We want a low, self-driving cart on mecanum wheels for assembly halls. The customers are integrators who move crates and fixtures between benches that stand too close for anything that has to turn round. It must go forwards, sideways and round on the spot. We'd build about 100 a year.

It carries 200 kg on top at 1 m/s and gets up to that speed in about 2 seconds. Keep it within 1,100 mm long and 750 mm wide, with the load resting no higher than 350 mm, and under 110 kg without load. It runs indoors on dry, level concrete, with lips of up to 2 mm at the joints and dips of up to 5 mm under one wheel. All four wheels have to keep pushing, loaded or empty, or it drifts off its path. Apart from the wheels, nothing may hang lower than 25 mm above the floor.

It should drive for two hours on a charge. The customers' chargers are for 24 V lithium packs and give 29 V at 15 A. The battery has to come out at the side, with the load still on top. The cart has to see what stands round it on every side to find its way. It also needs an emergency stop that someone at the front end can slap; that takes a 150 N blow, and after a stop the cart stays dead until somebody resets it by hand. Whatever sticks out at the ends should survive a person leaning on it with 100 N.

---

## What each wheel has to do

I take 100 kg for the cart, so 300 kg loaded: 300 × 9.81 / 4 = 736 N a wheel. Reaching 1 m/s in 2 s needs 0.5 m/s², or 150 N. Rolling drag, assumed at 4%, adds 118 N. The wheel's radius is 101.5 mm, so each wheel needs 268 × 0.1015 / 4 = 6.8 N m straight ahead. Sideways the rollers drag more; I allow double, 14 N m.

The contact point also wanders across a mecanum wheel, here 34 mm to either side of its middle, and the 45° rollers turn drive force into equal side thrust. Both load the bearings.

## Layout: five choices

| Choice | Taken | Rejected, and why |
|---|---|---|
| Wheels on an uneven floor | Four sprung modules on vertical rails | Rigid wheels: a 5 mm dip unloads one. Rocking axle: its beam and pivot need the middle, where opposed motors end 28 mm apart |
| Carrying the wheel | Its own bearings on a fixed tube | Gearhead bearings, 14 mm apart: 736 × 115.5 / 14 = 6.1 kN on one thin ring |
| Drive | Motor, gearhead and wheel in line | Motor alongside with a belt: narrower, but 648 mm already fits 750, and it adds four belts to tension |
| Frame | One milled plate | Welded tube: four module seats to machine true after welding |
| Battery | Slung across, between the axles | On the deck: an 88 mm pack under the load needs supports about 95 mm high, which uses up the whole 350 mm |

The base plate is 800 × 400 × 22 mm. Three bays, 16 mm deep and open below, hold most of the electrics. The modules bolt to full thickness beside the bays. The four load supports stand above the modules, so the payload goes nearly straight down.

Each support takes 490 N. A load at mid-span of the 6 × 50 mm strap gives at most 490 × 204 / 4 / 300 = 83 MPa; spread evenly, half that. A warped crate may stand on two, which gives 980 × 204 / 4 / 300 = 167 MPa. 304 yields at about 205 MPa, so 4 mm straps, 1.1 kg lighter in all, would bend: they would see 980 × 206 / 4 / 133 = 380 MPa. Loads should still lie flat on all four, so that the wheels share them.

## Springs that work empty and full

Each wheel has two coil-over dampers of 20 N/mm a spring. A preload of 3.5 mm gives 140 N a wheel, 560 N in all. About 46 kg of wheels and carriers is unsprung, which leaves (100 − 46) × 9.81 = 530 N on the springs when empty. The empty cart therefore just stands on its rebound stops. The payload takes at most 490 / 40 = 12 mm of the 25 mm stroke.

With a 5 mm dip under one wheel of the empty cart, two diagonal wheels compress 2.5 mm each and carry 2 × (140 + 100) = 480 N. To lift the other pair they would have to carry its own 220 N as well as the sprung 530 N, so it still presses down. Loaded, all four ride on their springs, and the dip takes only 5 / 4 × 40 = 50 N off a wheel's 736 N.

Two rails 160 mm apart keep the carrier square. Wheel load and side thrust put about 57 N m on each block.

## Torque without wheel load

| Per wheel | Needed | Available |
|---|---|---|
| Torque | 6.8 N m ahead, 14 sideways | 0.64 × 30 × 0.9 = 17 N m |
| Motor speed at 1 m/s | 94 × 30 = 2,820 rpm | 3,000 rpm |
| Bearing load | 736 × 66 / 33 + 170 × 101.5 / 33 = 2.0 kN | rated 10.8 kN |

The 170 N is the side thrust at 17 N m. The bearing figures give (10.8 / 2.0)³ = 157 million turns, over 27,000 hours at full speed. The axle tube sees about 70 N m at the root of its 35 mm journal, or 20 MPa.

A 20 mm stub axle passes through the tube and turns the hub by a keyed flange. Its 0.1 mm of play keeps wheel load off the gearhead; the price is a slight knock on reversing.

## Rollers that hand over smoothly

Eight rollers need 45° of contact each. A barrel 105 mm long covers about 46°. Side plates hold both ends. A cap on each shaft end slides from the rim into a round-ended pocket, which bears the load; an M6 screw only holds it there.

## Pieces, materials and processes

At 100 carts a year only the treads, 3,200 of them, justify a mould.

| Pieces | Material | Process and what it asks |
|---|---|---|
| Base plate | 6061-T6 | Milled; 12 mm bay corners |
| Module and carrier plates, posts, clevises | 6061-T6 | Milled, powder coated; posts sawn first |
| Hubs, side plates, roller cores, collars, tie bars | 6061-T6 | Turned; side plates also milled |
| Axle tubes, stub axles, drive flanges, end washers, roller shafts | Steel C45 | Turned; roller shafts hardened and ground |
| Roller spacers | Stainless 303 | Turned |
| Treads | TPU | Moulded round the core |
| Deck sheet, supports, battery tray, cover, hood and links, scanner brackets and trays, stop bracket | Stainless 304 | Laser cut, folded where needed; slots take up bend error |
| Hub caps, guide strips, bay covers | 5052-H32 | Laser cut; covers folded |
| Springs | Spring steel | Coiled, ends ground |
| Two boards | FR4 | Etched and populated |

Bought: 200 W servo motors with spring brakes, 30:1 gearheads, rails, dampers, bearings, battery, drives, computer, safety relay, contactor, switches and scanners.

## Power, stopping and leads

The pack holds 24 × 40 = 960 Wh. Straight driving takes about 118 / 0.7 + 72 = 241 W, so 90% of the pack lasts 3.6 hours; constant sideways travel would take nearer 410 W.

The stop button opens both channels of a safety relay. That cuts the drives' torque inputs, the brakes' supply and the main contactor. Only a button on the battery cover arms it again.

Motor leads hang in loops that follow the spring travel. Grommets hold them where they leave the bay covers.

## Assembly and service

Modules, wheels and battery box are built on the bench. Electrics go into the base plate, then box, bay covers and modules are fitted from below. Battery, wheels, deck, supports and scanners follow.

For a new roller the wheel comes off: hub cap, drive flange, nut and washer. Then the roller's two screws come out, the outer side plate is loosened, and the roller slides out at the rim. For the battery, open the hood and free the pole leads, take off the side cover and unplug its three leads, undo four screws from below and pull the handle.

## Check against the brief

| Target | Verdict |
|---|---|
| 200 kg | Met by calculation for a centred load that lies on all four supports; on two, the straps hold as well |
| Forwards, sideways, on the spot | Met: wheels of the same hand stand on each diagonal |
| 1 m/s in 2 s | Met on torque and speed; sideways drag to be tested |
| 1,100 × 750 mm | Met: 940 × 648, about 990 long over the scanner leads |
| Load at 350 mm | Met: 318 empty, about 306 loaded |
| 110 kg | About 100 kg estimated. To be weighed |
| 2 mm lips | Roller screw heads clear the floor by 3.0 mm; tread squash under load to be tested |
| 5 mm dip | Met by calculation for centred weight; off-centre to be tested |
| 25 mm clearance | Met: carriers at 39.5 mm, posts at 31 on the bump stops |
| Two hours | To be tested. I set the discharge limit at 90%, at some cost in pack life, since at 80% constant sideways travel would last only 1.87 hours: 960 × 0.9 / 410 = 2.11 hours. That is only 5% to spare on an assumed drag, so the sideways draw must be measured |
| 24 V charger, 15 A | Met: 20 A socket and fuse |
| Battery out at the side | Met, but its four screws and two of the cover's are reached from underneath |
| View all round | Met at rated load only for things that reach the scan level: two 270° scanners on diagonal corners look over the wheels. They see one level only, so lower things are missed, and on the bump stops the wheel tops may cut in. Both stay open: the new scanners must be set to clear the wheels, and sensors added for what stands lower |
| Stop, 150 N | Met: 150 × 17 / 93 = 27 MPa where the button's flat bracket leaves the base plate |
| Stop can be slapped from the front | Met: the button faces forwards near the middle of the front edge, 23 mm proud of it, with nearly 60 mm free beside it. Facing sideways next to a damper's collar, it would let fingers in but not a palm |
| Manual reset | Met |
| 100 N at the ends | Met for a push down on a scanner tray: about 80 MPa at the bracket's fold, under 150 at its pivot hole. Leaning on a scanner's housing is to be tested, and the scanner leads must be rerouted or guarded |

Other trade-offs: the scanners guide the cart but aren't rated to protect people. Safety-rated laser scanners must replace them. A safety controller must replace the relay, so that the cart drives on by itself once people have passed but still waits for the reset after the stop button; the scanners' height, supply, trays and stopping distance have to be worked out, and they cost more. A second screw, an M4 set 25 mm from the pivot, locks each scanner tray; on the pivot alone a sideways knock could turn it, and the scanner would watch the wrong ground. A push of 100 N at the tray's end puts 100 × 150 / 25 = 600 N on that screw, or 68 MPa. The holes' play still lets a hard knock shift the tray by about 3°, which calls for recalibration; the new trays need two dowels each to take out that play. The scanner leads bulge about 25 mm beyond the trays and can snag, and nothing shows that they survive a 100 N lean. Before release they must be rerouted within the trays' outline or guarded.

## The cart doesn't yet stop for people

The safety scanners, their trays and their controller, the sensors for lower things and the scanner leads' new route or guards aren't in the model that follows, and they hold up its release. Size, weight, running time, view and strength at the ends are judged above with the present scanners, and must be judged again with the new ones.

design.py (build123d, millimetres) builds the pieces and their assembly, and ends with product, the parts list, where each made piece names the folder of its shop programs. Its other words: bodies: what moves as one, the first standing still; joins: how the copies of a body hold; joints: a tree, each at 0 in the pose drawn; after: joints that move first; holds_by: the pair that keeps a setting, or hand, or load; stops: copies that meet at the end of a range; couples: gears, screws, belts and cables; rolls: how it runs on the floor; springs: their two ends; cables: drawn only; order: each copy with the way it comes from, and how far; show: about six seconds of the product at work; comes_out: pulls right out; along: threaded on before the wire is fixed; carries: the load of its use; yearly: how many are made in a year; spec: the ratings, loads, sizes and flows of such a product; drives: what moves each axis; tools: tool points with their payload; unit: two parts of one bought reducer or screw. Part 1 of 3:

FILE: design.py
"""Mecanum AGV chassis: four sprung servo wheels under a flat deck. +x is the front, -y the right side."""
import math
from functools import cache

from build123d import *


# Deck and supports
DECK_L, DECK_W, DECK_Z, DECK_T = 800, 400, 255, 3
DECK_SCREWS = [(386, 0), (-386, 0)]
SUPPORT_X, SUPPORT_Y = 263, 168
SUPPORT_SPAN, SUPPORT_W, SUPPORT_H, SUPPORT_T, SUPPORT_BEND, FOOT_L, FOOT_HOLE = 210, 50, 63, 6, 6, 31, 126.5
BASE_T = 22
BASE_Z = DECK_Z - DECK_T - BASE_T
BAYS, BAY_DEPTH, BAY_R = [(0, 164, 350), (243, 238, 230), (-243, 238, 230)], 16, 12  # middle x, length, width
BAY_Z = BASE_Z + BAY_DEPTH
EDGE_SCREW_Z = 242

# Wheel: z is its axle, z = 0 its middle
WHEELBASE, WHEEL_Y, WHEEL_R = 520, 271, 101.5
ROLLERS, ROLLER_CIRCLE, ROLLER_SLANT, WHEEL_TURN = 8, 80, 45, 39
TREAD_L, TREAD_END_D = 105, 27.8
TREAD_D = 2 * (WHEEL_R - ROLLER_CIRCLE)
CORE_L, CORE_D, CORE_END_D, CORE_BORE, CORE_CROWN, CORE_FOOT, CORE_EDGE = 102, 30, 20, 12, 15, 42, 0.8  # slim ends leave 4.6 of tread where the next roller takes over
CORE_GROOVE_D, CORE_GROOVE = 18, (44, 47)  # keys the tread's end
TREAD_LIP_D = CORE_END_D - 2 * CORE_EDGE
SHAFT_D, SHAFT_L, SHAFT_THREAD, SHAFT_EDGE = 10, 112, 14, 0.4  # hardened and ground h6, the needles run on it
NEEDLE_D, NEEDLE_W, NEEDLE_SEAT, NEEDLE_GRIP, NEEDLE_PLAY = 14, 14, 36.5, 0.03, 0.03  # sealed needle bearing HK1014 in an R6 seat
THRUST_D, THRUST_T, THRUST_PLAY, ROLLER_FLOAT = 18, 1.5, 0.2, 0.2  # a thrust washer at each end, with float
SPACER_D, SPACER_T, SPACER_GRIP = 17, 2.1, 0.02  # a cap that is pressed on the shaft's end
SPACER_Z = CORE_L / 2 + THRUST_T + ROLLER_FLOAT
ROLLER_SEAT, ROLLER_HEAD = 55, 64
POCKET_W, POCKET_DEPTH, PILOT_PLAY, SEAT_PLAY = 12, 2.5, 0.1, 0.05  # open to the rim; its round end stops the cap's pilot and bears the wheel's load
POCKET_Z = ROLLER_SEAT + POCKET_DEPTH
SIDE_D, SIDE_IN, SIDE_OUT, SIDE_EDGE = 192, 33, 51, 1
NOTCH_FLOOR, NOTCH_W, NOTCH_START, NOTCH_R = 48.5, 10.5, 68, 3.5
CAP_D, CAP_T, CAP_RECESS, CAP_CIRCLE, CAP_SCREWS = 133, 3, 4, 115, 8
WELL_D, WELL_Z = 100, 40
HUB_D, HUB_SPIGOT_D, HUB_SPIGOT, HUB_CIRCLE, HUB_SCREWS = 102, 74, 5, 88, 6
HUB_WAIST_D, HUB_WAIST_L, HUB_LAND_D, HUB_BORE, HUB_PLAY, HUB_DOWEL_IN = 68, 24, 50, 56, 0.08, 12
HUB_NOSE = SIDE_IN + HUB_SPIGOT
# The wheel runs on two bearings on the axle tube, which take 2.0 kN at most with the rated load; the gearhead gives torque only.
BEARING_BORE, BEARING_D, BEARING_W, BEARING_GRIP, JOURNAL_PLAY = 35, 55, 10, 0.02, 0.02  # sealed ball bearing 6907, C 10.8 kN, N7 seat, g6 journal
BEARINGS_Z = (-37, -4)
WASHER_D, WASHER_BORE, WASHER_T, END_FLOAT = 40, 30.2, 4, 0.1  # the nut clamps it on the journal's end, so the bearings aren't preloaded
WASHER_Z = BEARINGS_Z[1] + BEARING_W + END_FLOAT
NUT_THREAD, NUT_PITCH, NUT_D, NUT_T = 30, 1.5, 45, 7  # lock nut KM6
DRIVER_D, DRIVER_T, DRIVER_SPIGOT, DRIVER_BOSS_D, DRIVER_Z, DRIVER_CIRCLE, DRIVER_SCREWS = 73, 4, 3, 32, (19, 46), 65, 8  # drive flange

# Drive: sizes along the axle count from the middle of the vehicle
CARRIER_L, CARRIER_UP, CARRIER_DOWN, CARRIER_T, CARRIER_R, CARRIER_Y = 288, 52, 62, 10, 6, 195
GEAR_PILOT_D, GEAR_FLANGE_D, GEAR_FLANGE_T, GEAR_CIRCLE, GEAR_SCREWS = 64, 86, 4, 79, 8  # flange gearhead size 64
GEAR_D, GEAR_ADAPTER, GEAR_NECK_Y, GEAR_RATIO = 70, 62, 156, 30
OUTPUT_Y, OUTPUT_D, OUTPUT_CIRCLE, OUTPUT_SCREWS = 214.5, 40, 31.5, 8  # ISO 9409-1 flange 31.5
MOTOR_Y, MOTOR_L, MOTOR_W, MOTOR_FLANGE_T = 124, 110, 60, 8
MOTOR_PILOT_D, MOTOR_CIRCLE, MOTOR_SHAFT_D, MOTOR_SHAFT_L = 50, 70, 14, 30  # 60 mm servo flange
MOTOR_SOCKETS, MOTOR_SOCKET_W, MOTOR_SOCKET_UP = (81, 31), 18, 36  # power and brake, encoder
AXLE_D, AXLE_PLAY, AXLE_FLOAT = 20, 0.04, 0.1  # it floats in the drive flange, and so takes none of the wheel's load
AXLE_FLANGE_D, AXLE_FLANGE_T, AXLE_PILOT, AXLE_FILLET = 46, 6, 3, 0.8
AXLE_L = WHEEL_Y + DRIVER_Z[1] - OUTPUT_Y - AXLE_FLANGE_T
KEY_W, KEY_L, KEY_IN_AXLE, KEY_IN_HUB = 6, 25, 3.5, 2.8  # key DIN 6885 A 6x6x25
KEY_Z = WHEEL_Y + DRIVER_Z[0] + KEY_L / 2 - OUTPUT_Y
TUBE_Y, TUBE_END = CARRIER_Y + CARRIER_T, WHEEL_Y + DRIVER_Z[0] - 1
TUBE_FLANGE_D, TUBE_FLANGE_T, TUBE_CIRCLE, TUBE_SCREWS = 100, 7, 88, 8
TUBE_SPIGOT_D, TUBE_SPIGOT, TUBE_RECESS, TUBE_PLAY = 70, 2, 2.5, 0.04  # bored in line with the gearhead's seat
TUBE_BELL = [(76, TUBE_Y + TUBE_FLANGE_T), (58, 231.5)]  # diameter and y, round the gearhead's output
TUBE_HOLLOW, TUBE_BORE = [(64, 212.5), (49, 226.5)], 22
TUBE_SHOULDER_D, RELIEF_D, RELIEF_W = 40, 27.8, 3

# Suspension
MODULE_L, MODULE_W, MODULE_T, MODULE_Y, MODULE_R = 280, 76, 12, 162, 4
MODULE_Z = BASE_Z - MODULE_T
MODULE_SCREWS = [(x, y) for x in (-45, 45) for y in (-25, 25)]
MODULE_DOWELS = [(-25, 0), (25, 0)]
DOWEL_D, DOWEL_L, DOWEL_PILOT, DOWEL_TIGHT, DOWEL_SLIP = 5, 16, 4.8, 4.97, 5.05  # pin, drill and the two reamers
RAIL_X, RAIL_W, RAIL_H, RAIL_L, RAIL_HOLES, RAIL_SINK = 80, 20, 17.5, 160, (10, 70, 130), 8.5  # profile rail HGR20
BLOCK_W, BLOCK_L, BLOCK_H, BLOCK_GAP, BLOCK_END = 44, 50.5, 30, 4.6, 13.5  # block HGH20CA
BLOCK_HOLES = [(x, y) for x in (-16, 16) for y in (-18, 18)]
BLOCK_END_SCREWS = [(-16, -16), (16, -16)]
RAIL_Y = CARRIER_Y - BLOCK_H
POST_W, POST_L, POST_GROOVE = 40, 162, 2
POST_Y = RAIL_Y + POST_GROOVE - POST_W / 2
POST_SCREWS, POST_DOWELS = [(-12, 0), (12, 0)], [(0, -11), (0, 11)]
DAMPER_X, DAMPER_Y, DAMPER_Z, DAMPER_L = 125, 160, 75, 125
DAMPER_D, EYE_D, EYE_W, EYE_BORE, DAMPER_SEAT_D, DAMPER_SEAT = 22, 14, 16, 6.1, 34, 17
EYE_EDGE = 1  # 20 over its corners, the eye passes the collar's thread
BUMP, PAD_T = 25, 8  # empty, the springs' preload just holds the dampers at full length
SPRING_D, SPRING_WIRE, SPRING_COILS, SPRING_L, SPRING_FREE = 32, 4, 6, 65, 68.5
COLLAR_D, COLLAR_T, COLLAR_NECK_D, COLLAR_L = 36, 6, 27, 16
COLLAR_HOLES, TOMMY_D, TOMMY_DEPTH, GRUB_L = 8, 3.2, 4.5, 6  # holes for a 3 mm pin; the outboard one takes the locking screw
CLEVIS_W, CLEVIS_T, CLEVIS_GAP, CHEEK_W, CHEEK_END, CHEEK_R = 30, 8, 16.1, 24, 10, 6.5
LOWER_CLEVIS = dict(ends=(-25, 55), eye=CARRIER_Y - DAMPER_Y, holes=(-17, 15, 47), threaded=True)
UPPER_CLEVIS = dict(ends=(-32, 32), eye=MODULE_Z - DAMPER_Z - DAMPER_L, holes=(-24, 24), threaded=False)

# Battery box
BOX_W, BOX_FRONT, BOX_BOTTOM, BOX_TOP, BOX_T = 212, -288, 100, 207, 1.5
BOX_BACK, HANGER_Y, HANGER_W, HANGER_L, HANGER_SCREW_X = 198, 155, 86, 22, 94
COVER_TOP, COVER_FLANGE, COVER_SCREW_Y = 250, 42, 168  # the battery slides out at the left side
SLOT_L = 7  # slots take up what the bends stray
BOX_FLOOR = BOX_BOTTOM + BOX_T
HOOD_W, HOOD_BOTTOM, HOOD_LIP = 207, 102.5, 227.5
LINK_X, LINK_W, LINK_PITCH = 84, 10, 22
HINGE_L, HINGE_D, HINGE_LEAF, HINGE_T, HINGE_HOLES, HINGE_HOLE_AT, HINGE_NOTCH = 64, 5, 20, 2, (-24, 0, 24), 13, 3
HINGE_PIN, HINGE_LUG, HOOD_SWING, FLOOR_SETBACK, RIVET_D, RIVET_HOLE = 2.5, 4.5, 90, 6.5, 3, 3.1
PANEL_Z, BREAKER_X, SWITCH_X, METER_X, PANEL_HOLE = 168, -26, 14, 64, 22.3
BREAKER_CUT, METER_CUT, METER_BEZEL = (16, 33), (45.5, 26.5), (48, 29)  # cut-outs for the breaker and for a 48 x 29 panel meter
BATTERY_W, BATTERY_L, BATTERY_H, BATTERY_Y = 180, 330, 88, -15
BATTERY_HOLES = [(-70, -140), (70, -140), (-70, 140), (50, 140)]  # one is offset, so it is screwed in one way round only
HANDLE_W, HANDLE_OUT, HANDLE_BAR, HANDLE_Z = 120, 38, 10, 130
STRIP_T, STRIP_IN, STRIP_OUT, STRIP_HOOK, STRIP_STOP, STRIP_MOUTH = 8, BATTERY_W / 2 + 0.5, 102.5, 72, 12, (8.5, 22)  # the battery's guides, with a stop and a funnel
STRIP_X, STRIP_SCREWS_Y = (STRIP_IN + STRIP_OUT) / 2, (-160, 0, 140)
PLUS_X, MINUS_X, POLE_Z, PORT_X = 75, 40, 165, 35
SOCKET_X, CHARGE_FUSE_X, RESET_X = -70, -10, 80  # on the battery cover
CONTACTOR_AT, CONTACTOR_HOLES = (-78, -240), [(0, -30), (0, 30)]
FUSE_AT, FUSE_HOLES = (-42, -244), [(0, -24), (0, 24)]
SHUNT_AT, SHUNT_HOLES, FOOT_T = (55, -252), [(-35, 0), (35, 0)], 2.5
BAR_D, BAR_L, BAR_THREAD, BAR_Z, BARS_AT = 8, BOX_W - 2 * BOX_T, 9, 197, (-120, 60, 140)  # they brace the walls, carry the cables and keep the battery from tipping
TRIM_L, TRIM_H, TRIM_WALL, TRIM_PINCH = 220, 7, 1.5, 0.1  # rubber on the edges that cables cross
CLINCH = {4: (5.4, 7.9), 5: (6.4, 8.7)}  # shank and body of self-clinching nuts

# Scanner outriggers and stop button
ARM_Y, ARM_W, ARM_T, ARM_Z, ARM_L, ARM_PIVOT, ARM_HOLES = 168, 62, 4, 181, 54, 39, (-21, 21)
ARM_BEND, ARM_TAPER = 4, (32, 18)
TRAY_W, TRAY_L, TRAY_H, TRAY_T, TRAY_WALL_FROM, TRAY_CORNER_GAP = 62, 150, 27, 3, 8, 0.5
LOCK_AT = (-15, 20)  # the tray's second screw, counted from its pivot
LIDAR_W, LIDAR_BASE, LIDAR_D, LIDAR_H, LIDAR_AT, LIDAR_HOLES = 40, 30, 37, 64, 110, [(0, -17), (0, 17)]
LIDAR_TURN, LIDAR_CORNER, LIDAR_OUTLET = 45, 5, (6, 12, 35)  # it faces the vehicle's corner, with the cable outlet at its back
STOP_Y, STOP_Z, STOP_W, STOP_L, STOP_T = -10, 213, 62, 58, 3  # the button's middle, and its bracket on the front edge
STOP_HOLES = [(STOP_Z - EDGE_SCREW_Z, y) for y in (-21, 21)]
CONDUIT_D = 9
CLIP_AT, CLIP_FOOT, CLIP_T, SCANNER_LEAD_D = (390, 42), 11, 1, 4.5

# Electrics in the bays, all of them
DRIVE_X, DRIVE_Y, DRIVE_SIZE, DRIVE_PLUG_Z = 185, 56, (100, 76, 25), 21
SAFE_PLUG_X, SAFE_PLUG = 25, (12, 24, 12)  # each drive's socket for safe torque off and the brake's supply
COMPUTER_AT, COMPUTER_SIZE = (-303, 0), (90, 130, 34)
RELAY_AT, RELAY_SIZE = (304, -62), (60, 80, 34)
RESISTORS_AT, RESISTOR_SIZE = [(300, 35), (-300, -95), (-300, 95), (300, 95)], (16, 50, 16)
CONVERTER_AT, CONVERTER_SIZE = (0, -128), (100, 56, 25)
EAR_L, EAR_T = 10, 3
POWER_BOARD_AT, POWER_BOARD_SIZE = (0, 127), (140, 90)  # its fuses hang behind the battery cover
STUD_X, STUD_Y, OUTLETS_X = 61, -5, (16, 45)  # its studs, and its plugs for the right and the left drives
STUD_W, STUD_H, STUD_ROWS, STUD_PITCH, STUD_HOLE = 13, 10, 5, 2.54, 1.5  # press-fit power element M6, 25 pins, 180 A
BOARD_FUSES, FUSE_PEG = [(i * x - 2, 33) for i in (-1, 1) for x in OUTLETS_X], 2.4
CONTROL_BOARD_AT, CONTROL_BOARD_SIZE = (0, -45), (120, 80)
BOARD_T, BOARD_R, BOARD_INSET, STANDOFF_L = 1.6, 3, 5, 12
PAN_FROM, PAN_END, PAN_W, PAN_T, PAN_POST, PAN_GAP = 108.5, 365, 242, 1.5, 40, 0.5  # a cover shuts each end bay and the tray's cable slot
PAN_Z, PAN_TOP = BAY_Z - PAN_POST - PAN_T, BASE_Z - PAN_GAP
PAN_SCREWS = [(x, y) for x in (150, 345) for y in (-109, 109)]
GROMMET_HOLE, GROMMET_D, GROMMET_LIP, LANE_Z = 16, 20, 2, 218.5
MOTOR_LEAD_D, MOTOR_LEAD_X, SCANNER_LEAD_Y, CONDUIT_Y = 7, DRIVE_X - 15, 10, -94

# Metric screws: pitch, clearance hole, counterbore, head, hexagon key
PITCH = {3: 0.5, 4: 0.7, 5: 0.8, 6: 1, 8: 1.25}
CLEAR = {3: 3.4, 4: 4.5, 5: 5.5, 6: 6.6, 8: 9}
SINK = {5: 9.5, 6: 11, 8: 14}
HEAD = {3: 5.5, 4: 7, 5: 8.5, 6: 10, 8: 13}
HEX_KEY = {3: 2.5, 4: 3, 5: 4, 6: 5, 8: 6}
FLAT_HEAD = 2.24  # ISO 10642: the head is 2.24 d across
LEAD_IN = 0.5

CUT = Mode.SUBTRACT
UP = (Align.CENTER, Align.CENTER, Align.MIN)
FLIP = Rot(180, 0, 0)
HALF_TURNS = [Rot(0, 0, 0), Rot(0, 0, 180)]


def circle_of(diameter, count, start=0):
    turns = [math.radians(start + 360 * k / count) for k in range(count)]
    return [(diameter / 2 * math.cos(a), diameter / 2 * math.sin(a)) for a in turns]


def both_ends(points):
    """The points, and the same turned half round."""
    return [*points, *[(-x, -y) for x, y in points]]


def shifted(points, x, y):
    return [(x + u, y + v) for u, v in points]


def ear_holes(size):
    return [(0, side * (size[1] + EAR_L) / 2) for side in (-1, 1)]


def board_holes(size):
    return [(i * (size[0] / 2 - BOARD_INSET), j * (size[1] / 2 - BOARD_INSET)) for i in (-1, 1) for j in (-1, 1)]


# Hole patterns
FOOT_SCREWS = both_ends([(i * SUPPORT_X + j * FOOT_HOLE, SUPPORT_Y) for i in (-1, 1) for j in (-1, 1)])
MODULES_AT = both_ends([(WHEELBASE / 2, -MODULE_Y), (-WHEELBASE / 2, -MODULE_Y)])
BASE_MODULE_SCREWS = [p for at in MODULES_AT for p in shifted(MODULE_SCREWS, *at)]
BASE_DOWELS = [p for at in MODULES_AT for p in shifted(MODULE_DOWELS, *at)]
HANGER_SCREWS = both_ends([(-HANGER_SCREW_X, HANGER_Y), (HANGER_SCREW_X, HANGER_Y)])
DRIVES_AT = both_ends([(DRIVE_X, -DRIVE_Y), (-DRIVE_X, -DRIVE_Y)])
UNITS = [*[(at, DRIVE_SIZE) for at in DRIVES_AT], (COMPUTER_AT, COMPUTER_SIZE), (RELAY_AT, RELAY_SIZE), (CONVERTER_AT, CONVERTER_SIZE)]
UNIT_SCREWS = [p for at, size in UNITS for p in shifted(ear_holes(size), *at)] + [(x + v, y) for x, y in RESISTORS_AT for _, v in ear_holes(RESISTOR_SIZE)]
PAN_POSTS = both_ends(PAN_SCREWS)
PAN_GROMMETS = [(MOTOR_LEAD_X, side * y) for side in (-1, 1) for y in MOTOR_SOCKETS]
STANDOFFS = shifted(board_holes(POWER_BOARD_SIZE), *POWER_BOARD_AT) + shifted(board_holes(CONTROL_BOARD_SIZE), *CONTROL_BOARD_AT)
LINK_HOLES = (-LINK_X, 0, LINK_X)
PLATE_POST_SCREWS = [p for i in (-1, 1) for p in shifted(POST_SCREWS, i * RAIL_X, MODULE_Y - POST_Y)]
PLATE_POST_DOWELS = [p for i in (-1, 1) for p in shifted(POST_DOWELS, i * RAIL_X, MODULE_Y - POST_Y)]
PLATE_CLEVIS_SCREWS = [(i * DAMPER_X, MODULE_Y - DAMPER_Y + y) for i in (-1, 1) for y in UPPER_CLEVIS["holes"]]
CARRIER_BLOCK_SCREWS = [p for i in (-1, 1) for p in shifted(BLOCK_HOLES, i * RAIL_X, 0)]
CARRIER_CLEVIS_SCREWS = [(i * DAMPER_X, DAMPER_Z - WHEEL_R + y) for i in (-1, 1) for y in LOWER_CLEVIS["holes"]]
GEAR_HOLES = circle_of(GEAR_CIRCLE, GEAR_SCREWS, 22.5)
OUTPUT_HOLES = circle_of(OUTPUT_CIRCLE, OUTPUT_SCREWS, 22.5)
MOTOR_HOLES = circle_of(MOTOR_CIRCLE, 4, 45)
HUB_HOLES, HUB_DOWEL = circle_of(HUB_CIRCLE, HUB_SCREWS, 30), (-HUB_CIRCLE / 2, 0)
CAP_HOLES = circle_of(CAP_CIRCLE, CAP_SCREWS)
TUBE_HOLES, DRIVER_HOLES = circle_of(TUBE_CIRCLE, TUBE_SCREWS), circle_of(DRIVER_CIRCLE, DRIVER_SCREWS, 22.5)
BATTERY_SCREWS = shifted(BATTERY_HOLES, 0, BATTERY_Y)
STRIP_SCREWS, COVER_SCREWS = ([(i * STRIP_X, y) for i in (-1, 1) for y in ys] for ys in (STRIP_SCREWS_Y, [COVER_SCREW_Y]))
STRIP_HOLES = [(STRIP_X, y) for y in (*STRIP_SCREWS_Y, COVER_SCREW_Y)]
COVER_NUTS = [(CHARGE_FUSE_X + v, PANEL_Z) for _, v in FUSE_HOLES]
FLOOR_NUTS = shifted(CONTACTOR_HOLES, *CONTACTOR_AT) + shifted(FUSE_HOLES, *FUSE_AT) + shifted(SHUNT_HOLES, *SHUNT_AT)
CLIP_SCREWS = both_ends([(CLIP_AT[0] - CLIP_FOOT, CLIP_AT[1])])
NOTCH_SEAT = ROLLER_SEAT / math.sin(math.radians(ROLLER_SLANT)) - NOTCH_FLOOR  # where the seat meets the notch's floor


# Features, used inside a BuildPart. Holes start at the current locations and run toward -z.
def disc(d, z0, z1, mode=Mode.ADD):
    with Locations((0, 0, z0)):
        Cylinder(d / 2, z1 - z0, align=UP, mode=mode)


def cone(d0, d1, z0, z1, mode=Mode.ADD):
    with Locations((0, 0, z0)):
        Cone(d0 / 2, d1 / 2, z1 - z0, align=UP, mode=mode)


def slab(length, width, z0, z1, mode=Mode.ADD, at=(0, 0), r=0):
    with BuildSketch(mode=Mode.PRIVATE) as outline:
        with Locations(at):
            RectangleRounded(length, width, r) if r else Rectangle(length, width)
    extrude(outline.sketch.moved(Pos(0, 0, z0)), z1 - z0, mode=mode)


def prism(across_flats, z0, z1, mode=Mode.ADD):
    with BuildSketch(mode=Mode.PRIVATE) as hexagon:
        RegularPolygon(across_flats / 2, 6, major_radius=False)
    extrude(hexagon.sketch.moved(Pos(0, 0, z0)), z1 - z0, mode=mode)


def turned(profile):
    """Revolves a half section of (diameter, z) about z."""
    with BuildSketch(mode=Mode.PRIVATE) as section:
        Polygon(*[(d / 2, z) for d, z in profile], align=None)
    revolve(Plane.XZ * section.sketch, Axis.Z)


def on(z, points):
    return Locations(*[(x, y, z) for x, y in points])


def under(z, points):
    return Locations(*[Pos(x, y, z) * FLIP for x, y in points])


def drilled(d, depth):
    disc(d, -depth, 0, CUT)


def tap_drill_depth(d, depth):
    return math.ceil(depth + 3 * PITCH[d])


def tapped(d, depth):
    drilled(d, depth)
    drilled(d - PITCH[d], tap_drill_depth(d, depth))


def counterbored(d, sink, depth):
    drilled(CLEAR[d], depth)
    drilled(SINK[d], sink)


def countersunk(d, hole, depth):
    drilled(hole, depth)
    cone(hole, FLAT_HEAD * d, -(FLAT_HEAD * d - hole) / 2, 0, CUT)


def bored(d, depth):
    drilled(d, depth)
    cone(d, d + 2 * LEAD_IN, -LEAD_IN, 0, CUT)


def dowel_hole(d, depth):
    bored(d, depth)
    drilled(DOWEL_PILOT, depth + 1)


def bent(line, t, r):
    """The section of a sheet, t thick, whose middle follows the line, with inside radius r at each corner."""
    points = [Vector(p) for p in line]
    ways = [(b - a).normalized() for a, b in zip(points, points[1:])]
    lefts = [Vector(-w.Y, w.X) for w in ways]
    mitres = [lefts[0], *[(a + b) / (1 + a.dot(b)) for a, b in zip(lefts, lefts[1:])], lefts[-1]]
    with BuildSketch(mode=Mode.PRIVATE) as section:
        Polygon(*[p - m * t / 2 for p, m in zip(points, mitres)], *[p + m * t / 2 for p, m in zip(points[::-1], mitres[::-1])], align=None)
        for p, m, a, b in zip(points[1:], mitres[1:], ways, ways[1:]):
            inward = m * math.copysign(t / 2, a.cross(b).Z)
            fillet(section.vertices().sort_by_distance(p + inward)[0], r)
            fillet(section.vertices().sort_by_distance(p - inward)[0], r + t)
    return section.sketch


# Deck
def make_deck_sheet():
    with BuildPart() as part:
        with BuildSketch():
            RectangleRounded(DECK_L, DECK_W, 1)
            with Locations(*FOOT_SCREWS, *DECK_SCREWS):
                Circle(CLEAR[6] / 2, mode=CUT)
        extrude(amount=DECK_T)
    return part.part


def make_base_plate():
    with BuildPart() as part:
        Box(DECK_L, DECK_W, BASE_T, align=UP)
        with BuildSketch():
            for x, length, width in BAYS:
                with Locations((x, 0)):
                    RectangleRounded(length, width, BAY_R)
        extrude(amount=BAY_DEPTH, mode=CUT)
        with on(BASE_T, FOOT_SCREWS + DECK_SCREWS):
            tapped(6, 13)
        with on(BASE_T, BASE_MODULE_SCREWS):
            counterbored(8, 8.5, BASE_T)
        with on(BASE_T, HANGER_SCREWS):
            counterbored(5, 5.5, BASE_T)
        with on(BASE_T, UNIT_SCREWS + PAN_POSTS):
            drilled(4, BASE_T)
        with on(BASE_T, STANDOFFS):
            drilled(3, BASE_T)
        with under(0, BASE_DOWELS):
            dowel_hole(DOWEL_SLIP, 9)
        with Locations(*[Pos(DECK_L / 2, STOP_Y + y, EDGE_SCREW_Z - BASE_Z) * Rot(0, 90, 0) for _, y in STOP_HOLES]):
            tapped(5, 11)
        with under(0, CLIP_SCREWS):
            tapped(4, 10)
        with Locations(*[Pos(x, DECK_W / 2, EDGE_SCREW_Z - BASE_Z) * Rot(-90, 0, 0) for x in (-LINK_X, LINK_X)]):
            tapped(4, 10)
        with Locations(*[Pos(x, -DECK_W / 2, EDGE_SCREW_Z - BASE_Z) * Rot(90, 0, 0) for x in LINK_HOLES]):
            tapped(4, 10)
        with Locations(*[end * Pos(DECK_L / 2, ARM_Y + y, EDGE_SCREW_Z - BASE_Z) * Rot(0, 90, 0) for end in HALF_TURNS for y in ARM_HOLES]):
            tapped(5, 11)
    return part.part


def make_support():
    leg, toe = (SUPPORT_SPAN - SUPPORT_T) / 2, SUPPORT_SPAN / 2 + FOOT_L
    low, high = SUPPORT_T / 2, SUPPORT_H - SUPPORT_T / 2
    with BuildPart() as part:
        section = bent([(-toe, low), (-leg, low), (-leg, high), (leg, high), (leg, low), (toe, low)], SUPPORT_T, SUPPORT_BEND)
        extrude(Plane.XZ * section, SUPPORT_W / 2, both=True)
        with on(SUPPORT_T, [(-FOOT_HOLE, 0), (FOOT_HOLE, 0)]):
            drilled(CLEAR[6], SUPPORT_T)
    return part.part


# Suspension
def make_module_plate():
    with BuildPart() as part:
        with BuildSketch():
            RectangleRounded(MODULE_L, MODULE_W, MODULE_R)
        extrude(amount=MODULE_T)
        with on(MODULE_T, MODULE_SCREWS):
            drilled(8, MODULE_T)
        with on(MODULE_T, PLATE_POST_SCREWS):
            counterbored(6, 6.5, MODULE_T)
        with on(MODULE_T, PLATE_CLEVIS_SCREWS):
            drilled(5, MODULE_T)
        with on(MODULE_T, MODULE_DOWELS + PLATE_POST_DOWELS):
            bored(DOWEL_TIGHT, MODULE_T)
        with under(0, MODULE_DOWELS + PLATE_POST_DOWELS):
            bored(DOWEL_TIGHT, MODULE_T)
    return part.part


def make_post():
    with BuildPart() as part:
        Box(POST_W, POST_W, POST_L, align=UP)
        slab(RAIL_W + 0.1, 2 * POST_GROOVE, 0, POST_L, CUT, at=(0, -POST_W / 2))
        with Locations(*[Pos(0, POST_GROOVE - POST_W / 2, z) * Rot(90, 0, 0) for z in RAIL_HOLES]):
            tapped(5, 13)
        with on(POST_L, POST_SCREWS):
            tapped(6, 17)
        with on(POST_L, POST_DOWELS):
            dowel_hole(DOWEL_SLIP, 9)
    return part.part


def make_carrier_plate():
    with BuildPart() as part:
        with BuildSketch():
            with Locations((0, (CARRIER_UP - CARRIER_DOWN) / 2)):
                RectangleRounded(CARRIER_L, CARRIER_UP + CARRIER_DOWN, CARRIER_R)
        extrude(amount=CARRIER_T)
        with under(0, [(0, 0)]):
            bored(GEAR_PILOT_D, CARRIER_T)
        with on(CARRIER_T, [(0, 0)]):
            bored(TUBE_SPIGOT_D, TUBE_RECESS)
        with on(CARRIER_T, GEAR_HOLES):
            drilled(4, CARRIER_T)
        with on(CARRIER_T, TUBE_HOLES):
            drilled(5, CARRIER_T)
        with on(CARRIER_T, CARRIER_BLOCK_SCREWS + CARRIER_CLEVIS_SCREWS):
            counterbored(5, 5.5, CARRIER_T)
    return part.part


def make_clevis(ends, eye, holes, threaded):
    top = eye + CHEEK_END
    with BuildPart() as part:
        with BuildSketch(Plane.YZ) as side:
            with Locations((ends[0], 0)):
                Rectangle(ends[1] - ends[0], CLEVIS_T, align=Align.MIN)
            Rectangle(CHEEK_W, top, align=(Align.CENTER, Align.MIN))
            fillet(side.vertices().group_by(Axis.Y)[1].filter_by(lambda v: abs(v.X) < CHEEK_W / 2 + 1), CHEEK_R)
            fillet(side.vertices().group_by(Axis.Y)[-1], 3)
        extrude(amount=CLEVIS_W / 2, both=True)
        slab(CLEVIS_GAP, 2 * CHEEK_W, CLEVIS_T, top, CUT)
        with Locations(Pos(CLEVIS_W / 2, 0, eye) * Rot(0, 90, 0)):
            countersunk(6, EYE_BORE, CLEVIS_W / 2)
            drilled(6, CLEVIS_W)
        with on(CLEVIS_T, [(0, y) for y in holes]):
            drilled(5 if threaded else CLEAR[5], CLEVIS_T)
    return part.part


def make_lower_clevis():
    return make_clevis(**LOWER_CLEVIS)


def make_upper_clevis():
    return make_clevis(**UPPER_CLEVIS)


def make_spring():
    with BuildPart() as part:
        disc(SPRING_D, 0, SPRING_L)
        disc(SPRING_D - 2 * SPRING_WIRE, 0, SPRING_L, CUT)
    return part.part


COLLAR_RIM = [Rot(0, 0, 360 * k / COLLAR_HOLES) * Pos(0, -COLLAR_D / 2, COLLAR_T / 2) * Rot(90, 0, 0) for k in range(COLLAR_HOLES)]


def make_spring_collar():
    with BuildPart() as part:
        turned([(DAMPER_D, 0), (COLLAR_D - 1, 0), (COLLAR_D, 0.5), (COLLAR_D, COLLAR_T - 0.5), (COLLAR_D - 1, COLLAR_T), (COLLAR_NECK_D, COLLAR_T),
                (COLLAR_NECK_D, COLLAR_L - 0.5), (COLLAR_NECK_D - 1, COLLAR_L), (DAMPER_D, COLLAR_L)])
        with Locations(COLLAR_RIM[0]):
            drilled(3, COLLAR_D / 2)
        with Locations(*COLLAR_RIM[1:]):
            drilled(TOMMY_D, TOMMY_DEPTH)
    return part.part


def make_rail():
    with BuildPart() as part:
        with BuildSketch():
            Rectangle(RAIL_W, RAIL_H, align=(Align.CENTER, Align.MAX))
            with Locations((-RAIL_W / 2, -RAIL_H / 2), (RAIL_W / 2, -RAIL_H / 2)):
                RectangleRounded(5, 7, 2, mode=CUT)
        extrude(amount=RAIL_L)
        with Locations(*[Pos(0, -RAIL_H, z) * Rot(90, 0, 0) for z in RAIL_HOLES]):
            counterbored(5, RAIL_SINK, RAIL_H)
    return part.part


def block_section(width):
    """Across the rail, whose foot is at y = 0."""
    with BuildSketch(mode=Mode.PRIVATE) as section:
        with Locations((0, -BLOCK_GAP)):
            Rectangle(width, BLOCK_H - BLOCK_GAP - (BLOCK_W - width) / 2, align=(Align.CENTER, Align.MAX))
        Rectangle(RAIL_W + 0.06, RAIL_H + 0.03, align=(Align.CENTER, Align.MAX), mode=CUT)
        with Locations((-RAIL_W / 2, -RAIL_H / 2), (RAIL_W / 2, -RAIL_H / 2)):
            RectangleRounded(4.94, 6.94, 1.97)
    return section.sketch


def make_block():
    with BuildPart() as part:
        extrude(block_section(BLOCK_W), BLOCK_L / 2, both=True)
        with Locations(*[Pos(x, -BLOCK_H, z) * Rot(90, 0, 0) for x, z in BLOCK_HOLES]):
            drilled(5, 7)
        with Locations(*[face * Pos(x, y * side, BLOCK_L / 2) for face, side in ((Pos(), 1), (FLIP, -1)) for x, y in BLOCK_END_SCREWS]):
            disc(2.5, 0, BLOCK_END)  # the screws of its end caps
            cone(5, 4, BLOCK_END, BLOCK_END + 1.5)
    return part.part


def make_block_end():
    with BuildPart() as part:
        extrude(block_section(BLOCK_W - 1), BLOCK_END)
        with on(BLOCK_END, BLOCK_END_SCREWS):
            drilled(2.6, BLOCK_END)
    return part.part


def damper_eye(z):
    with Locations(Pos(0, 0, z) * Rot(0, 90, 0)):
        cone(EYE_D - 2 * EYE_EDGE, EYE_D, -EYE_W / 2, EYE_EDGE - EYE_W / 2)
        disc(EYE_D, EYE_EDGE - EYE_W / 2, EYE_W / 2 - EYE_EDGE)
        cone(EYE_D, EYE_D - 2 * EYE_EDGE, EYE_W / 2 - EYE_EDGE, EYE_W / 2)
        disc(EYE_BORE, -EYE_W / 2, EYE_W / 2, CUT)


DAMPER_MOUTH = DAMPER_SEAT + 3 + PAD_T + BUMP
PISTON_Z = DAMPER_MOUTH + 3
DAMPER_SHOULDER = DAMPER_L - CHEEK_END - 2


def make_damper_rod():
    with BuildPart() as part:
        disc(10, 4, DAMPER_SEAT - 4)
        damper_eye(0)
        disc(DAMPER_SEAT_D, DAMPER_SEAT - 4, DAMPER_SEAT)
        disc(SPRING_D - 2 * SPRING_WIRE - 1, DAMPER_SEAT, DAMPER_SEAT + 3)
        disc(8, DAMPER_SEAT, PISTON_Z)
        disc(15.8, PISTON_Z, PISTON_Z + 6)  # piston
    return part.part


def make_damper_pad():
    with BuildPart() as part:
        disc(18, DAMPER_SEAT + 3, DAMPER_SEAT + 3 + PAD_T)
        disc(8, DAMPER_SEAT, DAMPER_MOUTH, CUT)
    return part.part


def make_damper_body():
    with BuildPart() as part:
        disc(DAMPER_D, DAMPER_MOUTH, DAMPER_SHOULDER)
        disc(10, DAMPER_SHOULDER, DAMPER_L - 4)
        damper_eye(DAMPER_L)
        disc(16, DAMPER_MOUTH + 3, DAMPER_SHOULDER - 5, CUT)
        disc(8.2, DAMPER_MOUTH, DAMPER_MOUTH + 3, CUT)
    return part.part


# Wheel
def roller_places(hand):
    """hand 1: the rollers lie on a left-hand helix."""
    return [Rot(0, 0, 360 * k / ROLLERS) * Pos(ROLLER_CIRCLE, 0, 0) * Rot(hand * ROLLER_SLANT, 0, 0) for k in range(ROLLERS)]


def make_side_plate(hand):
    depth = NOTCH_FLOOR - SIDE_IN
    with BuildPart() as part:
        turned([(HUB_SPIGOT_D + 2 * LEAD_IN, SIDE_IN), (SIDE_D - 1, SIDE_IN), (SIDE_D, SIDE_IN + 0.5), (SIDE_D, SIDE_OUT - SIDE_EDGE), (SIDE_D - 2 * SIDE_EDGE, SIDE_OUT),
                (CAP_D, SIDE_OUT), (CAP_D, SIDE_OUT - CAP_RECESS), (WELL_D, SIDE_OUT - CAP_RECESS), (WELL_D, WELL_Z), (HUB_SPIGOT_D, WELL_Z), (HUB_SPIGOT_D, SIDE_IN + LEAD_IN)])
        # a notch for each roller: one flank is its seat, the other clears its tread
        with BuildSketch(Plane.XY.offset(SIDE_IN)):
            with Locations((SIDE_D / 2 + 10, -hand * (NOTCH_SEAT - NOTCH_W / 2))):
                RectangleRounded(2 * (SIDE_D / 2 + 10 - NOTCH_START + depth), NOTCH_W + 2 * depth, NOTCH_R + depth)
        notch = extrude(amount=depth, taper=ROLLER_SLANT, mode=Mode.PRIVATE)
        with PolarLocations(0, ROLLERS):
            add(notch, mode=CUT)
        with Locations(*roller_places(hand)):
            with Locations((0, 0, ROLLER_SEAT - 1)):
                Box(SIDE_D / 2 - ROLLER_CIRCLE, POCKET_W, POCKET_DEPTH + 1, align=(Align.MIN, Align.CENTER, Align.MIN), mode=CUT)
            disc(POCKET_W, ROLLER_SEAT - 1, POCKET_Z, CUT)
            disc(CLEAR[6], ROLLER_SEAT, ROLLER_HEAD, CUT)
            disc(SINK[6], ROLLER_HEAD, ROLLER_HEAD + 20, CUT)
        with on(WELL_Z, HUB_HOLES):
            drilled(CLEAR[6], WELL_Z - SIDE_IN)
        with under(SIDE_IN, [HUB_DOWEL]):
            bored(DOWEL_SLIP, DOWEL_L - HUB_DOWEL_IN + 0.5)
            drilled(DOWEL_PILOT, WELL_Z - SIDE_IN)
        with on(SIDE_OUT - CAP_RECESS, CAP_HOLES):
            tapped(4, 7)
    return part.part


def make_left_hand_plate():
    return make_side_plate(1)


def make_right_hand_plate():
    return make_side_plate(-1)


def make_hub():
    spigot, seat, waist = HUB_SPIGOT_D - HUB_PLAY, BEARING_D - BEARING_GRIP, HUB_WAIST_L / 2
    half = [(HUB_WAIST_D, waist), (HUB_D, waist), (HUB_D, SIDE_IN - 0.5), (HUB_D - 1, SIDE_IN), (spigot, SIDE_IN), (spigot, HUB_NOSE - 0.5), (spigot - 1, HUB_NOSE)]
    inner, outer = BEARINGS_Z[0] + BEARING_W, BEARINGS_Z[1]
    bore = [(HUB_BORE + 1, HUB_NOSE), (HUB_BORE, HUB_NOSE - 0.5), (HUB_BORE, outer + BEARING_W + 2), (seat, outer + BEARING_W), (seat, outer), (HUB_LAND_D, outer),
            (HUB_LAND_D, inner), (seat, inner), (seat, 0.5 - HUB_NOSE), (seat + 1, -HUB_NOSE)]
    with BuildPart() as part:
        turned([*[(d, -z) for d, z in half[::-1]], *half, *bore])
        for face in (on, under):
            z = SIDE_IN if face is on else -SIDE_IN
            with face(z, HUB_HOLES):
                tapped(6, 15)
            with face(z, [HUB_DOWEL]):
                dowel_hole(DOWEL_TIGHT, HUB_DOWEL_IN + 0.5)
        with on(HUB_NOSE, DRIVER_HOLES):
            tapped(4, 10)
    return part.part


def make_drive_flange():
    spigot, (back, front), face = HUB_BORE - HUB_PLAY, DRIVER_Z, HUB_NOSE + DRIVER_T
    with BuildPart() as part:
        turned([(AXLE_D + 2, back), (DRIVER_BOSS_D - 1, back), (DRIVER_BOSS_D, back + 0.5), (DRIVER_BOSS_D, HUB_NOSE - DRIVER_SPIGOT), (spigot - 1, HUB_NOSE - DRIVER_SPIGOT),
                (spigot, HUB_NOSE - DRIVER_SPIGOT + 0.5), (spigot, HUB_NOSE), (DRIVER_D, HUB_NOSE), (DRIVER_D, face - 0.5), (DRIVER_D - 1, face), (DRIVER_BOSS_D, face),
                (DRIVER_BOSS_D, front - 0.5), (DRIVER_BOSS_D - 1, front), (AXLE_D, front), (AXLE_D, back + 1)])
        slab(AXLE_D / 2 + KEY_IN_HUB, KEY_W, back, front, CUT, at=((AXLE_D / 2 + KEY_IN_HUB) / 2, 0))
        with on(face, DRIVER_HOLES):
            drilled(CLEAR[4], DRIVER_T)
    return part.part


def make_hub_cap():
    with BuildPart() as part:
        disc(CAP_D - 0.8, 0, CAP_T)
        with on(CAP_T, CAP_HOLES):
            countersunk(4, CLEAR[4], CAP_T)
    return part.part


def make_end_washer():
    with BuildPart() as part:
        disc(WASHER_D, 0, WASHER_T)
        disc(WASHER_BORE, 0, WASHER_T, CUT)
    return part.part


def make_axle_nut():
    with BuildPart() as part:
        turned([(NUT_THREAD, 0), (NUT_D - 7, 0), (NUT_D, 2), (NUT_D, NUT_T), (NUT_THREAD, NUT_T)])
        with PolarLocations(NUT_D / 2, 4):
            Box(4, 5, NUT_T, align=UP, mode=CUT)
    return part.part


# Half of the core's outside, from its crown to its end: (diameter, z)
CORE_SKIN = [(CORE_D, CORE_CROWN), (CORE_END_D, CORE_FOOT), (CORE_END_D, CORE_GROOVE[0]), (CORE_GROOVE_D, CORE_GROOVE[0]), (CORE_GROOVE_D, CORE_GROOVE[1]), (CORE_END_D, CORE_GROOVE[1]),
             (CORE_END_D, CORE_L / 2 - CORE_EDGE), (TREAD_LIP_D, CORE_L / 2)]


def make_tread():
    with BuildPart() as part:
        with BuildSketch(Plane.XZ):
            with BuildLine():
                ThreePointArc((TREAD_END_D / 2, -TREAD_L / 2), (TREAD_D / 2, 0), (TREAD_END_D / 2, TREAD_L / 2))
                half = [(TREAD_END_D, TREAD_L / 2), (TREAD_LIP_D, TREAD_L / 2), *CORE_SKIN[::-1]]
                Polyline(*[(d / 2, z) for d, z in half], *[(d / 2, -z) for d, z in half[::-1]])
            make_face()
        revolve(axis=Axis.Z)
    return part.part


def make_roller_core():
    seat, end = NEEDLE_D - NEEDLE_GRIP, CORE_L / 2
    half = [*CORE_SKIN, (seat + 0.6, end), (seat, end - 0.3), (seat, NEEDLE_SEAT), (CORE_BORE, NEEDLE_SEAT)]
    with BuildPart() as part:
        turned(half + [(d, -z) for d, z in half[::-1]])
    return part.part


def make_roller_shaft():
    with BuildPart() as part:
        disc(SHAFT_D, -SHAFT_L / 2, SHAFT_L / 2)
        chamfer(part.edges().filter_by(GeomType.CIRCLE), SHAFT_EDGE)
        with Locations(Pos(0, 0, SHAFT_L / 2), FLIP * Pos(0, 0, SHAFT_L / 2)):
            tapped(6, SHAFT_THREAD)
    return part.part


def make_roller_spacer():
    """z as on the roller."""
    bore, pilot, flange, end = SHAFT_D - SPACER_GRIP, POCKET_W - PILOT_PLAY, SPACER_Z + SPACER_T, POCKET_Z - SEAT_PLAY
    with BuildPart() as part:
        turned([(bore + 0.6, SPACER_Z), (SPACER_D, SPACER_Z), (SPACER_D, flange - 0.5), (SPACER_D - 1, flange), (pilot, flange), (pilot, end - 0.5), (pilot - 1, end),
                (CLEAR[6], end), (CLEAR[6], SHAFT_L / 2), (bore, SHAFT_L / 2), (bore, SPACER_Z + 0.3)])
    return part.part


def make_ring(bore, outside, width):
    with BuildPart() as part:
        disc(outside, 0, width)
        disc(bore, 0, width, CUT)
    return part.part


def race(gap):
    split, middle = (BEARING_BORE + BEARING_D) / 2 + gap, BEARING_W / 2
    return [(split, 0), (split, middle - 2), (split + 4, middle), (split, middle + 2), (split, BEARING_W)]


def make_inner_ring():
    with BuildPart() as part:
        turned([(BEARING_BORE, BEARING_W), (BEARING_BORE, 0), *race(0)])
    return part.part


def make_outer_ring():
    with BuildPart() as part:
        turned([(BEARING_D, BEARING_W), (BEARING_D, 0), *race(0.1)])
    return part.part


# Drive: z runs outward along the axle, from the middle of the vehicle
def make_axle_tube():
    spigot, journal, back, shoulder, step = TUBE_SPIGOT_D - TUBE_PLAY, BEARING_BORE - JOURNAL_PLAY, TUBE_Y - TUBE_SPIGOT, WHEEL_Y + BEARINGS_Z[0], WHEEL_Y + WASHER_Z
    with BuildPart() as part:
        turned([(spigot - 1, back), (spigot, back + 0.5), (spigot, TUBE_Y), (TUBE_FLANGE_D - 1, TUBE_Y), (TUBE_FLANGE_D, TUBE_Y + 0.5), (TUBE_FLANGE_D, TUBE_BELL[0][1] - 0.5),
                (TUBE_FLANGE_D - 1, TUBE_BELL[0][1]), *TUBE_BELL, (TUBE_SHOULDER_D, TUBE_BELL[1][1]), (TUBE_SHOULDER_D, shoulder), (journal, shoulder), (journal, step - 0.5), (journal - 1, step),
                (RELIEF_D, step), (RELIEF_D, step + RELIEF_W), (NUT_THREAD, step + RELIEF_W), (NUT_THREAD, TUBE_END - 1), (NUT_THREAD - 2, TUBE_END),
                (TUBE_BORE, TUBE_END), (TUBE_BORE, TUBE_HOLLOW[1][1]), *TUBE_HOLLOW[::-1], (TUBE_HOLLOW[0][0], back)])
        with under(TUBE_Y, TUBE_HOLES):
            drilled(CLEAR[5], TUBE_FLANGE_T)
    return part.part


def make_stub_axle():
    pilot, shaft, end = AXLE_D - AXLE_PLAY, AXLE_D - AXLE_FLOAT, AXLE_FLANGE_T + AXLE_L
    with BuildPart() as part:
        turned([(0, -AXLE_PILOT), (pilot - 1, -AXLE_PILOT), (pilot, 0.5 - AXLE_PILOT), (pilot, 0), (AXLE_FLANGE_D - 1, 0), (AXLE_FLANGE_D, 0.5), (AXLE_FLANGE_D, AXLE_FLANGE_T - 0.5),
                (AXLE_FLANGE_D - 1, AXLE_FLANGE_T), (shaft, AXLE_FLANGE_T), (shaft, end - 1), (shaft - 2, end), (0, end)])
        fillet(part.edges().filter_by(GeomType.CIRCLE).filter_by(lambda e: abs(e.radius - shaft / 2) < 0.01 and abs(e.arc_center.Z - AXLE_FLANGE_T) < 0.01), AXLE_FILLET)
        with on(AXLE_FLANGE_T, OUTPUT_HOLES):
            drilled(CLEAR[5], AXLE_FLANGE_T)
        with BuildSketch(Plane.YZ.offset(AXLE_D / 2 - KEY_IN_AXLE)):
            with Locations((0, KEY_Z)):
                SlotOverall(KEY_L, KEY_W, rotation=90)
        extrude(amount=KEY_W, mode=CUT)
    return part.part


def make_key():
    with BuildPart() as part:
        with BuildSketch(Plane.YZ):
            SlotOverall(KEY_L, KEY_W, rotation=90)
        extrude(amount=KEY_W)
    return part.part


GEAR_BEARINGS, GEAR_SEAL_Y, SEAL_SQUEEZE, GEAR_BORE = (186, 200), 207.5, 0.8, 52  # two 40 x 52 x 7 bearings and a lip seal
INPUT_BEARING_Y, INPUT_BEARING = 148, (25, 37, 7)  # sealed ball bearing 6805


def make_gear_housing():
    with BuildPart() as part:
        slab(GEAR_ADAPTER, GEAR_ADAPTER, MOTOR_Y, GEAR_NECK_Y, r=4)
        disc(GEAR_D, GEAR_NECK_Y, CARRIER_Y)
        disc(GEAR_FLANGE_D, CARRIER_Y - GEAR_FLANGE_T, CARRIER_Y)
        disc(GEAR_PILOT_D - 0.03, CARRIER_Y, CARRIER_Y + 7)
        disc(GEAR_PILOT_D - 2, CARRIER_Y, OUTPUT_Y - 3)
        disc(GEAR_BORE, GEAR_NECK_Y + 2, OUTPUT_Y, CUT)
        disc(34, MOTOR_Y, GEAR_NECK_Y + 2, CUT)
        disc(INPUT_BEARING[1], INPUT_BEARING_Y, INPUT_BEARING_Y + INPUT_BEARING[2], CUT)
        disc(MOTOR_PILOT_D, MOTOR_Y, MOTOR_Y + 4, CUT)
        with on(CARRIER_Y, GEAR_HOLES):
            drilled(CLEAR[4], GEAR_FLANGE_T)
        with under(MOTOR_Y, MOTOR_HOLES):
            drilled(5, 12)
    return part.part

def make_gear_output():
    with BuildPart() as part:
        disc(OUTPUT_D, GEAR_BEARINGS[0], OUTPUT_Y)
        disc(46, GEAR_BEARINGS[0] - 8, GEAR_BEARINGS[0])
        disc(46, GEAR_BEARINGS[0] + 7.02, GEAR_BEARINGS[1] - 0.02)
        with on(GEAR_NECK_Y + 4, circle_of(31, 3)):
            disc(20, 0, GEAR_BEARINGS[0] - GEAR_NECK_Y - 12)  # planets, at their pitch circles
        with on(OUTPUT_Y, [(0, 0)]):
            bored(AXLE_D, 4)
        with on(OUTPUT_Y, OUTPUT_HOLES):
            drilled(5, 8)
    return part.part


def make_gear_input():
    with BuildPart() as part:
        disc(28, MOTOR_Y + 8, INPUT_BEARING_Y - 0.02)
        disc(INPUT_BEARING[0] - 0.04, MOTOR_Y + 8, GEAR_NECK_Y)
        disc(28, INPUT_BEARING_Y + INPUT_BEARING[2] + 0.02, GEAR_NECK_Y + 1)
        disc(10, GEAR_NECK_Y, GEAR_BEARINGS[0] - 9)
        disc(MOTOR_SHAFT_D, MOTOR_Y, MOTOR_Y + MOTOR_SHAFT_L + 1, CUT)
        slab(9.3, 5, MOTOR_Y, MOTOR_Y + MOTOR_SHAFT_L, CUT, at=(9.3 / 2, 0))
    return part.part


MOTOR_BACK = MOTOR_Y - MOTOR_L
STATOR_Y, BRAKE_Y, ENCODER_Y = (76, 108), (42, 64), (19, 35)
MOTOR_BEARINGS, MOTOR_BORE = (65, 113), 54


def make_motor_case():
    with BuildPart() as part:
        slab(MOTOR_W, MOTOR_W, MOTOR_BACK, MOTOR_Y, r=4)
        with on(0, MOTOR_HOLES):
            disc(11, MOTOR_BACK, MOTOR_Y - MOTOR_FLANGE_T, CUT)
            disc(CLEAR[5], MOTOR_BACK, MOTOR_Y, CUT)
        with on(MOTOR_BACK, circle_of(MOTOR_CIRCLE + 14, 4, 45)):
            Box(14, 14, MOTOR_L - MOTOR_FLANGE_T, align=UP, mode=CUT)
        disc(MOTOR_PILOT_D - 0.03, MOTOR_Y, MOTOR_Y + 3)
        for y in MOTOR_SOCKETS:
            slab(MOTOR_SOCKET_W, 12, y - 8, y + 8, at=(0, MOTOR_SOCKET_UP), r=2)
        disc(MOTOR_BORE, MOTOR_BACK + 3, BRAKE_Y[1], CUT)
        disc(MOTOR_BORE, MOTOR_BEARINGS[0] + 9, MOTOR_BEARINGS[1] - 2, CUT)
        disc(32, BRAKE_Y[1], MOTOR_BEARINGS[1] + 9, CUT)
        disc(16, MOTOR_BEARINGS[1], MOTOR_Y + 3, CUT)
    return part.part


def make_motor_rotor():
    with BuildPart() as part:
        disc(MOTOR_SHAFT_D, MOTOR_Y - 2, MOTOR_Y + MOTOR_SHAFT_L)
        slab(9, 5, MOTOR_Y + 9, MOTOR_Y + MOTOR_SHAFT_L - 2, at=(9 / 2, 0))  # key DIN 6885 5x5
        disc(15, BRAKE_Y[0] - 4, MOTOR_Y - 2)
        disc(29, *STATOR_Y)  # magnets
        disc(44, BRAKE_Y[0] - 4, BRAKE_Y[0] - 0.5)  # brake disc
        disc(8, ENCODER_Y[0] + 2, BRAKE_Y[0])
    return part.part


# Battery box: in the product's own x and y
def make_battery_tray():
    side, floor, top = (BOX_W - BOX_T) / 2, BOX_BOTTOM + BOX_T / 2, BASE_Z - BOX_T / 2
    tip = BOX_W / 2 - HANGER_L
    with BuildPart() as part:
        extrude(Plane.XZ.offset(-BOX_BACK) * bent([(-side, BOX_TOP), (-side, floor), (side, floor), (side, BOX_TOP)], BOX_T, BOX_T), BOX_BACK - BOX_FRONT, dir=(0, -1, 0))
        for i, y in [(i, y) for i in (-1, 1) for y in (-HANGER_Y, HANGER_Y)]:
            extrude(Plane.XZ.offset(-y) * bent([(i * side, BOX_TOP), (i * side, top), (i * tip, top)], BOX_T, BOX_T), HANGER_W / 2, both=True)
        slab(BOX_W, 2 * FLOOR_SETBACK, BOX_BOTTOM, BOX_BOTTOM + 2 * BOX_T, CUT, at=(0, BOX_FRONT))  # room for the hood to swing
        with on(BOX_FLOOR, [(x, BOX_FRONT + BOX_T + HINGE_HOLE_AT) for x in HINGE_HOLES]):
            drilled(RIVET_HOLE, BOX_T)
        with on(BOX_FLOOR, BATTERY_SCREWS):
            drilled(CLEAR[6], BOX_T)  # wide, for the battery's play between its guides
        with on(BOX_FLOOR, STRIP_SCREWS + COVER_SCREWS):
            drilled(CLEAR[4], BOX_T)
        with on(BOX_FLOOR, FLOOR_NUTS):
            drilled(CLINCH[5][0], BOX_T)
        with on(BASE_Z, HANGER_SCREWS):
            drilled(CLINCH[5][0], BOX_T)
        with Locations(*[Pos(BOX_W / 2, y, BAR_Z) * Rot(0, 90, 0) for y in BARS_AT]):
            drilled(CLEAR[4], BOX_W)
    return part.part


def make_battery_cover():
    wall, flange = (DECK_W + BOX_T) / 2, BOX_BOTTOM - BOX_T / 2
    with BuildPart() as part:
        extrude(Plane.YZ * bent([(DECK_W / 2 + BOX_T - COVER_FLANGE, flange), (wall, flange), (wall, COVER_TOP)], BOX_T, BOX_T), BOX_W / 2, both=True)
        with BuildSketch(Plane.XZ.offset(-DECK_W / 2)):
            with Locations((-LINK_X, EDGE_SCREW_Z), (LINK_X, EDGE_SCREW_Z)):
                SlotOverall(SLOT_L, CLEAR[4], rotation=90)
            with Locations((SOCKET_X, PANEL_Z), (RESET_X, PANEL_Z)):
                Circle(PANEL_HOLE / 2)
            with Locations(*COVER_NUTS):
                Circle(CLINCH[5][0] / 2)
        extrude(amount=-BOX_T, mode=CUT)
        with BuildSketch(Plane.XY.offset(BOX_BOTTOM)):
            with Locations(*COVER_SCREWS):
                SlotOverall(SLOT_L, CLEAR[4], rotation=90)
        extrude(amount=-BOX_T, mode=CUT)
    return part.part


BATTERY_FRONT = BATTERY_Y - BATTERY_L / 2
STRIP_OUTLINE = [(STRIP_HOOK, BATTERY_FRONT - STRIP_STOP), (STRIP_OUT, BATTERY_FRONT - STRIP_STOP), (STRIP_OUT, BOX_BACK), (STRIP_IN + STRIP_MOUTH[0], BOX_BACK),
                 (STRIP_IN, BOX_BACK - STRIP_MOUTH[1]), (STRIP_IN, BATTERY_FRONT), (STRIP_HOOK, BATTERY_FRONT)]


def make_guide_strip():
    with BuildPart() as part:
        with BuildSketch():
            Polygon(*STRIP_OUTLINE, align=None)
        extrude(amount=STRIP_T)
        with on(STRIP_T, STRIP_HOLES):
            drilled(4, STRIP_T)
    return part.part


def make_tie_bar():
    with BuildPart() as part:
        disc(BAR_D, -BAR_L / 2, BAR_L / 2)
        with Locations(Pos(0, 0, BAR_L / 2), FLIP * Pos(0, 0, BAR_L / 2)):
            tapped(4, BAR_THREAD)
    return part.part


def make_edge_trim():
    """z = 0 lies on the sheet's edge."""
    with BuildPart() as part:
        with BuildSketch(Plane.XZ):
            with Locations((0, TRIM_WALL - TRIM_H / 2)):
                RectangleRounded(BOX_T + 2 * TRIM_WALL, TRIM_H, 1)
            Rectangle(BOX_T - 2 * TRIM_PINCH, TRIM_H, align=(Align.CENTER, Align.MAX), mode=CUT)
        extrude(amount=TRIM_L / 2, both=True)
    return part.part


def make_hood():
    front, top, lip = BOX_FRONT + BOX_T / 2, BOX_TOP - BOX_T / 2, (BOX_T - DECK_W) / 2
    with BuildPart() as part:
        extrude(Plane.YZ * bent([(front, HOOD_BOTTOM), (front, top), (lip, top), (lip, HOOD_LIP)], BOX_T, BOX_T), HOOD_W / 2, both=True)
        with BuildSketch(Plane.XZ.offset(-BOX_FRONT)):
            with Locations((BREAKER_X, PANEL_Z)):
                Rectangle(*BREAKER_CUT)
            with Locations((SWITCH_X, PANEL_Z)):
                Circle(PANEL_HOLE / 2)
            with Locations((METER_X, PANEL_Z)):
                Rectangle(*METER_CUT)
            with Locations(*[(x, BOX_FLOOR + HINGE_HOLE_AT) for x in HINGE_HOLES]):
                Circle(RIVET_HOLE / 2)
            with Locations((0, BOX_FLOOR)):
                Rectangle(HINGE_L + 2, 2 * HINGE_NOTCH)
        extrude(amount=-BOX_T, mode=CUT)
        with Locations(*[Pos(x, -DECK_W / 2, EDGE_SCREW_Z - LINK_PITCH) * Rot(90, 0, 0) for x in LINK_HOLES]):
            drilled(CLINCH[4][0], BOX_T)
    return part.part


def make_hood_link():
    with BuildPart() as part:
        with BuildSketch():
            SlotCenterToCenter(LINK_PITCH, LINK_W, rotation=90)
            with Locations((0, LINK_PITCH / 2)):
                Circle(CLEAR[4] / 2, mode=CUT)
            with Locations((0, -LINK_PITCH / 2)):
                SlotOverall(SLOT_L, CLEAR[4], rotation=90, mode=CUT)
        extrude(amount=BOX_T)
    return part.part


def knuckles(steps, *blades):
    """Knuckles along x, at the steps of a fifth of the hinge's length, each with blades (y0, y1, z0, z1)."""
    length = HINGE_L / 5 - 0.2
    with Locations(*[(k * (HINGE_L / 5 + 0.05), 0, 0) for k in steps]):
        Cylinder(HINGE_D / 2, length, rotation=(0, 90, 0))
        for y0, y1, z0, z1 in blades:
            with Locations((0, (y0 + y1) / 2, z0)):
                Box(length, y1 - y0, z1 - z0, align=UP)


LEAF_FROM = HINGE_D / 2 + 0.2
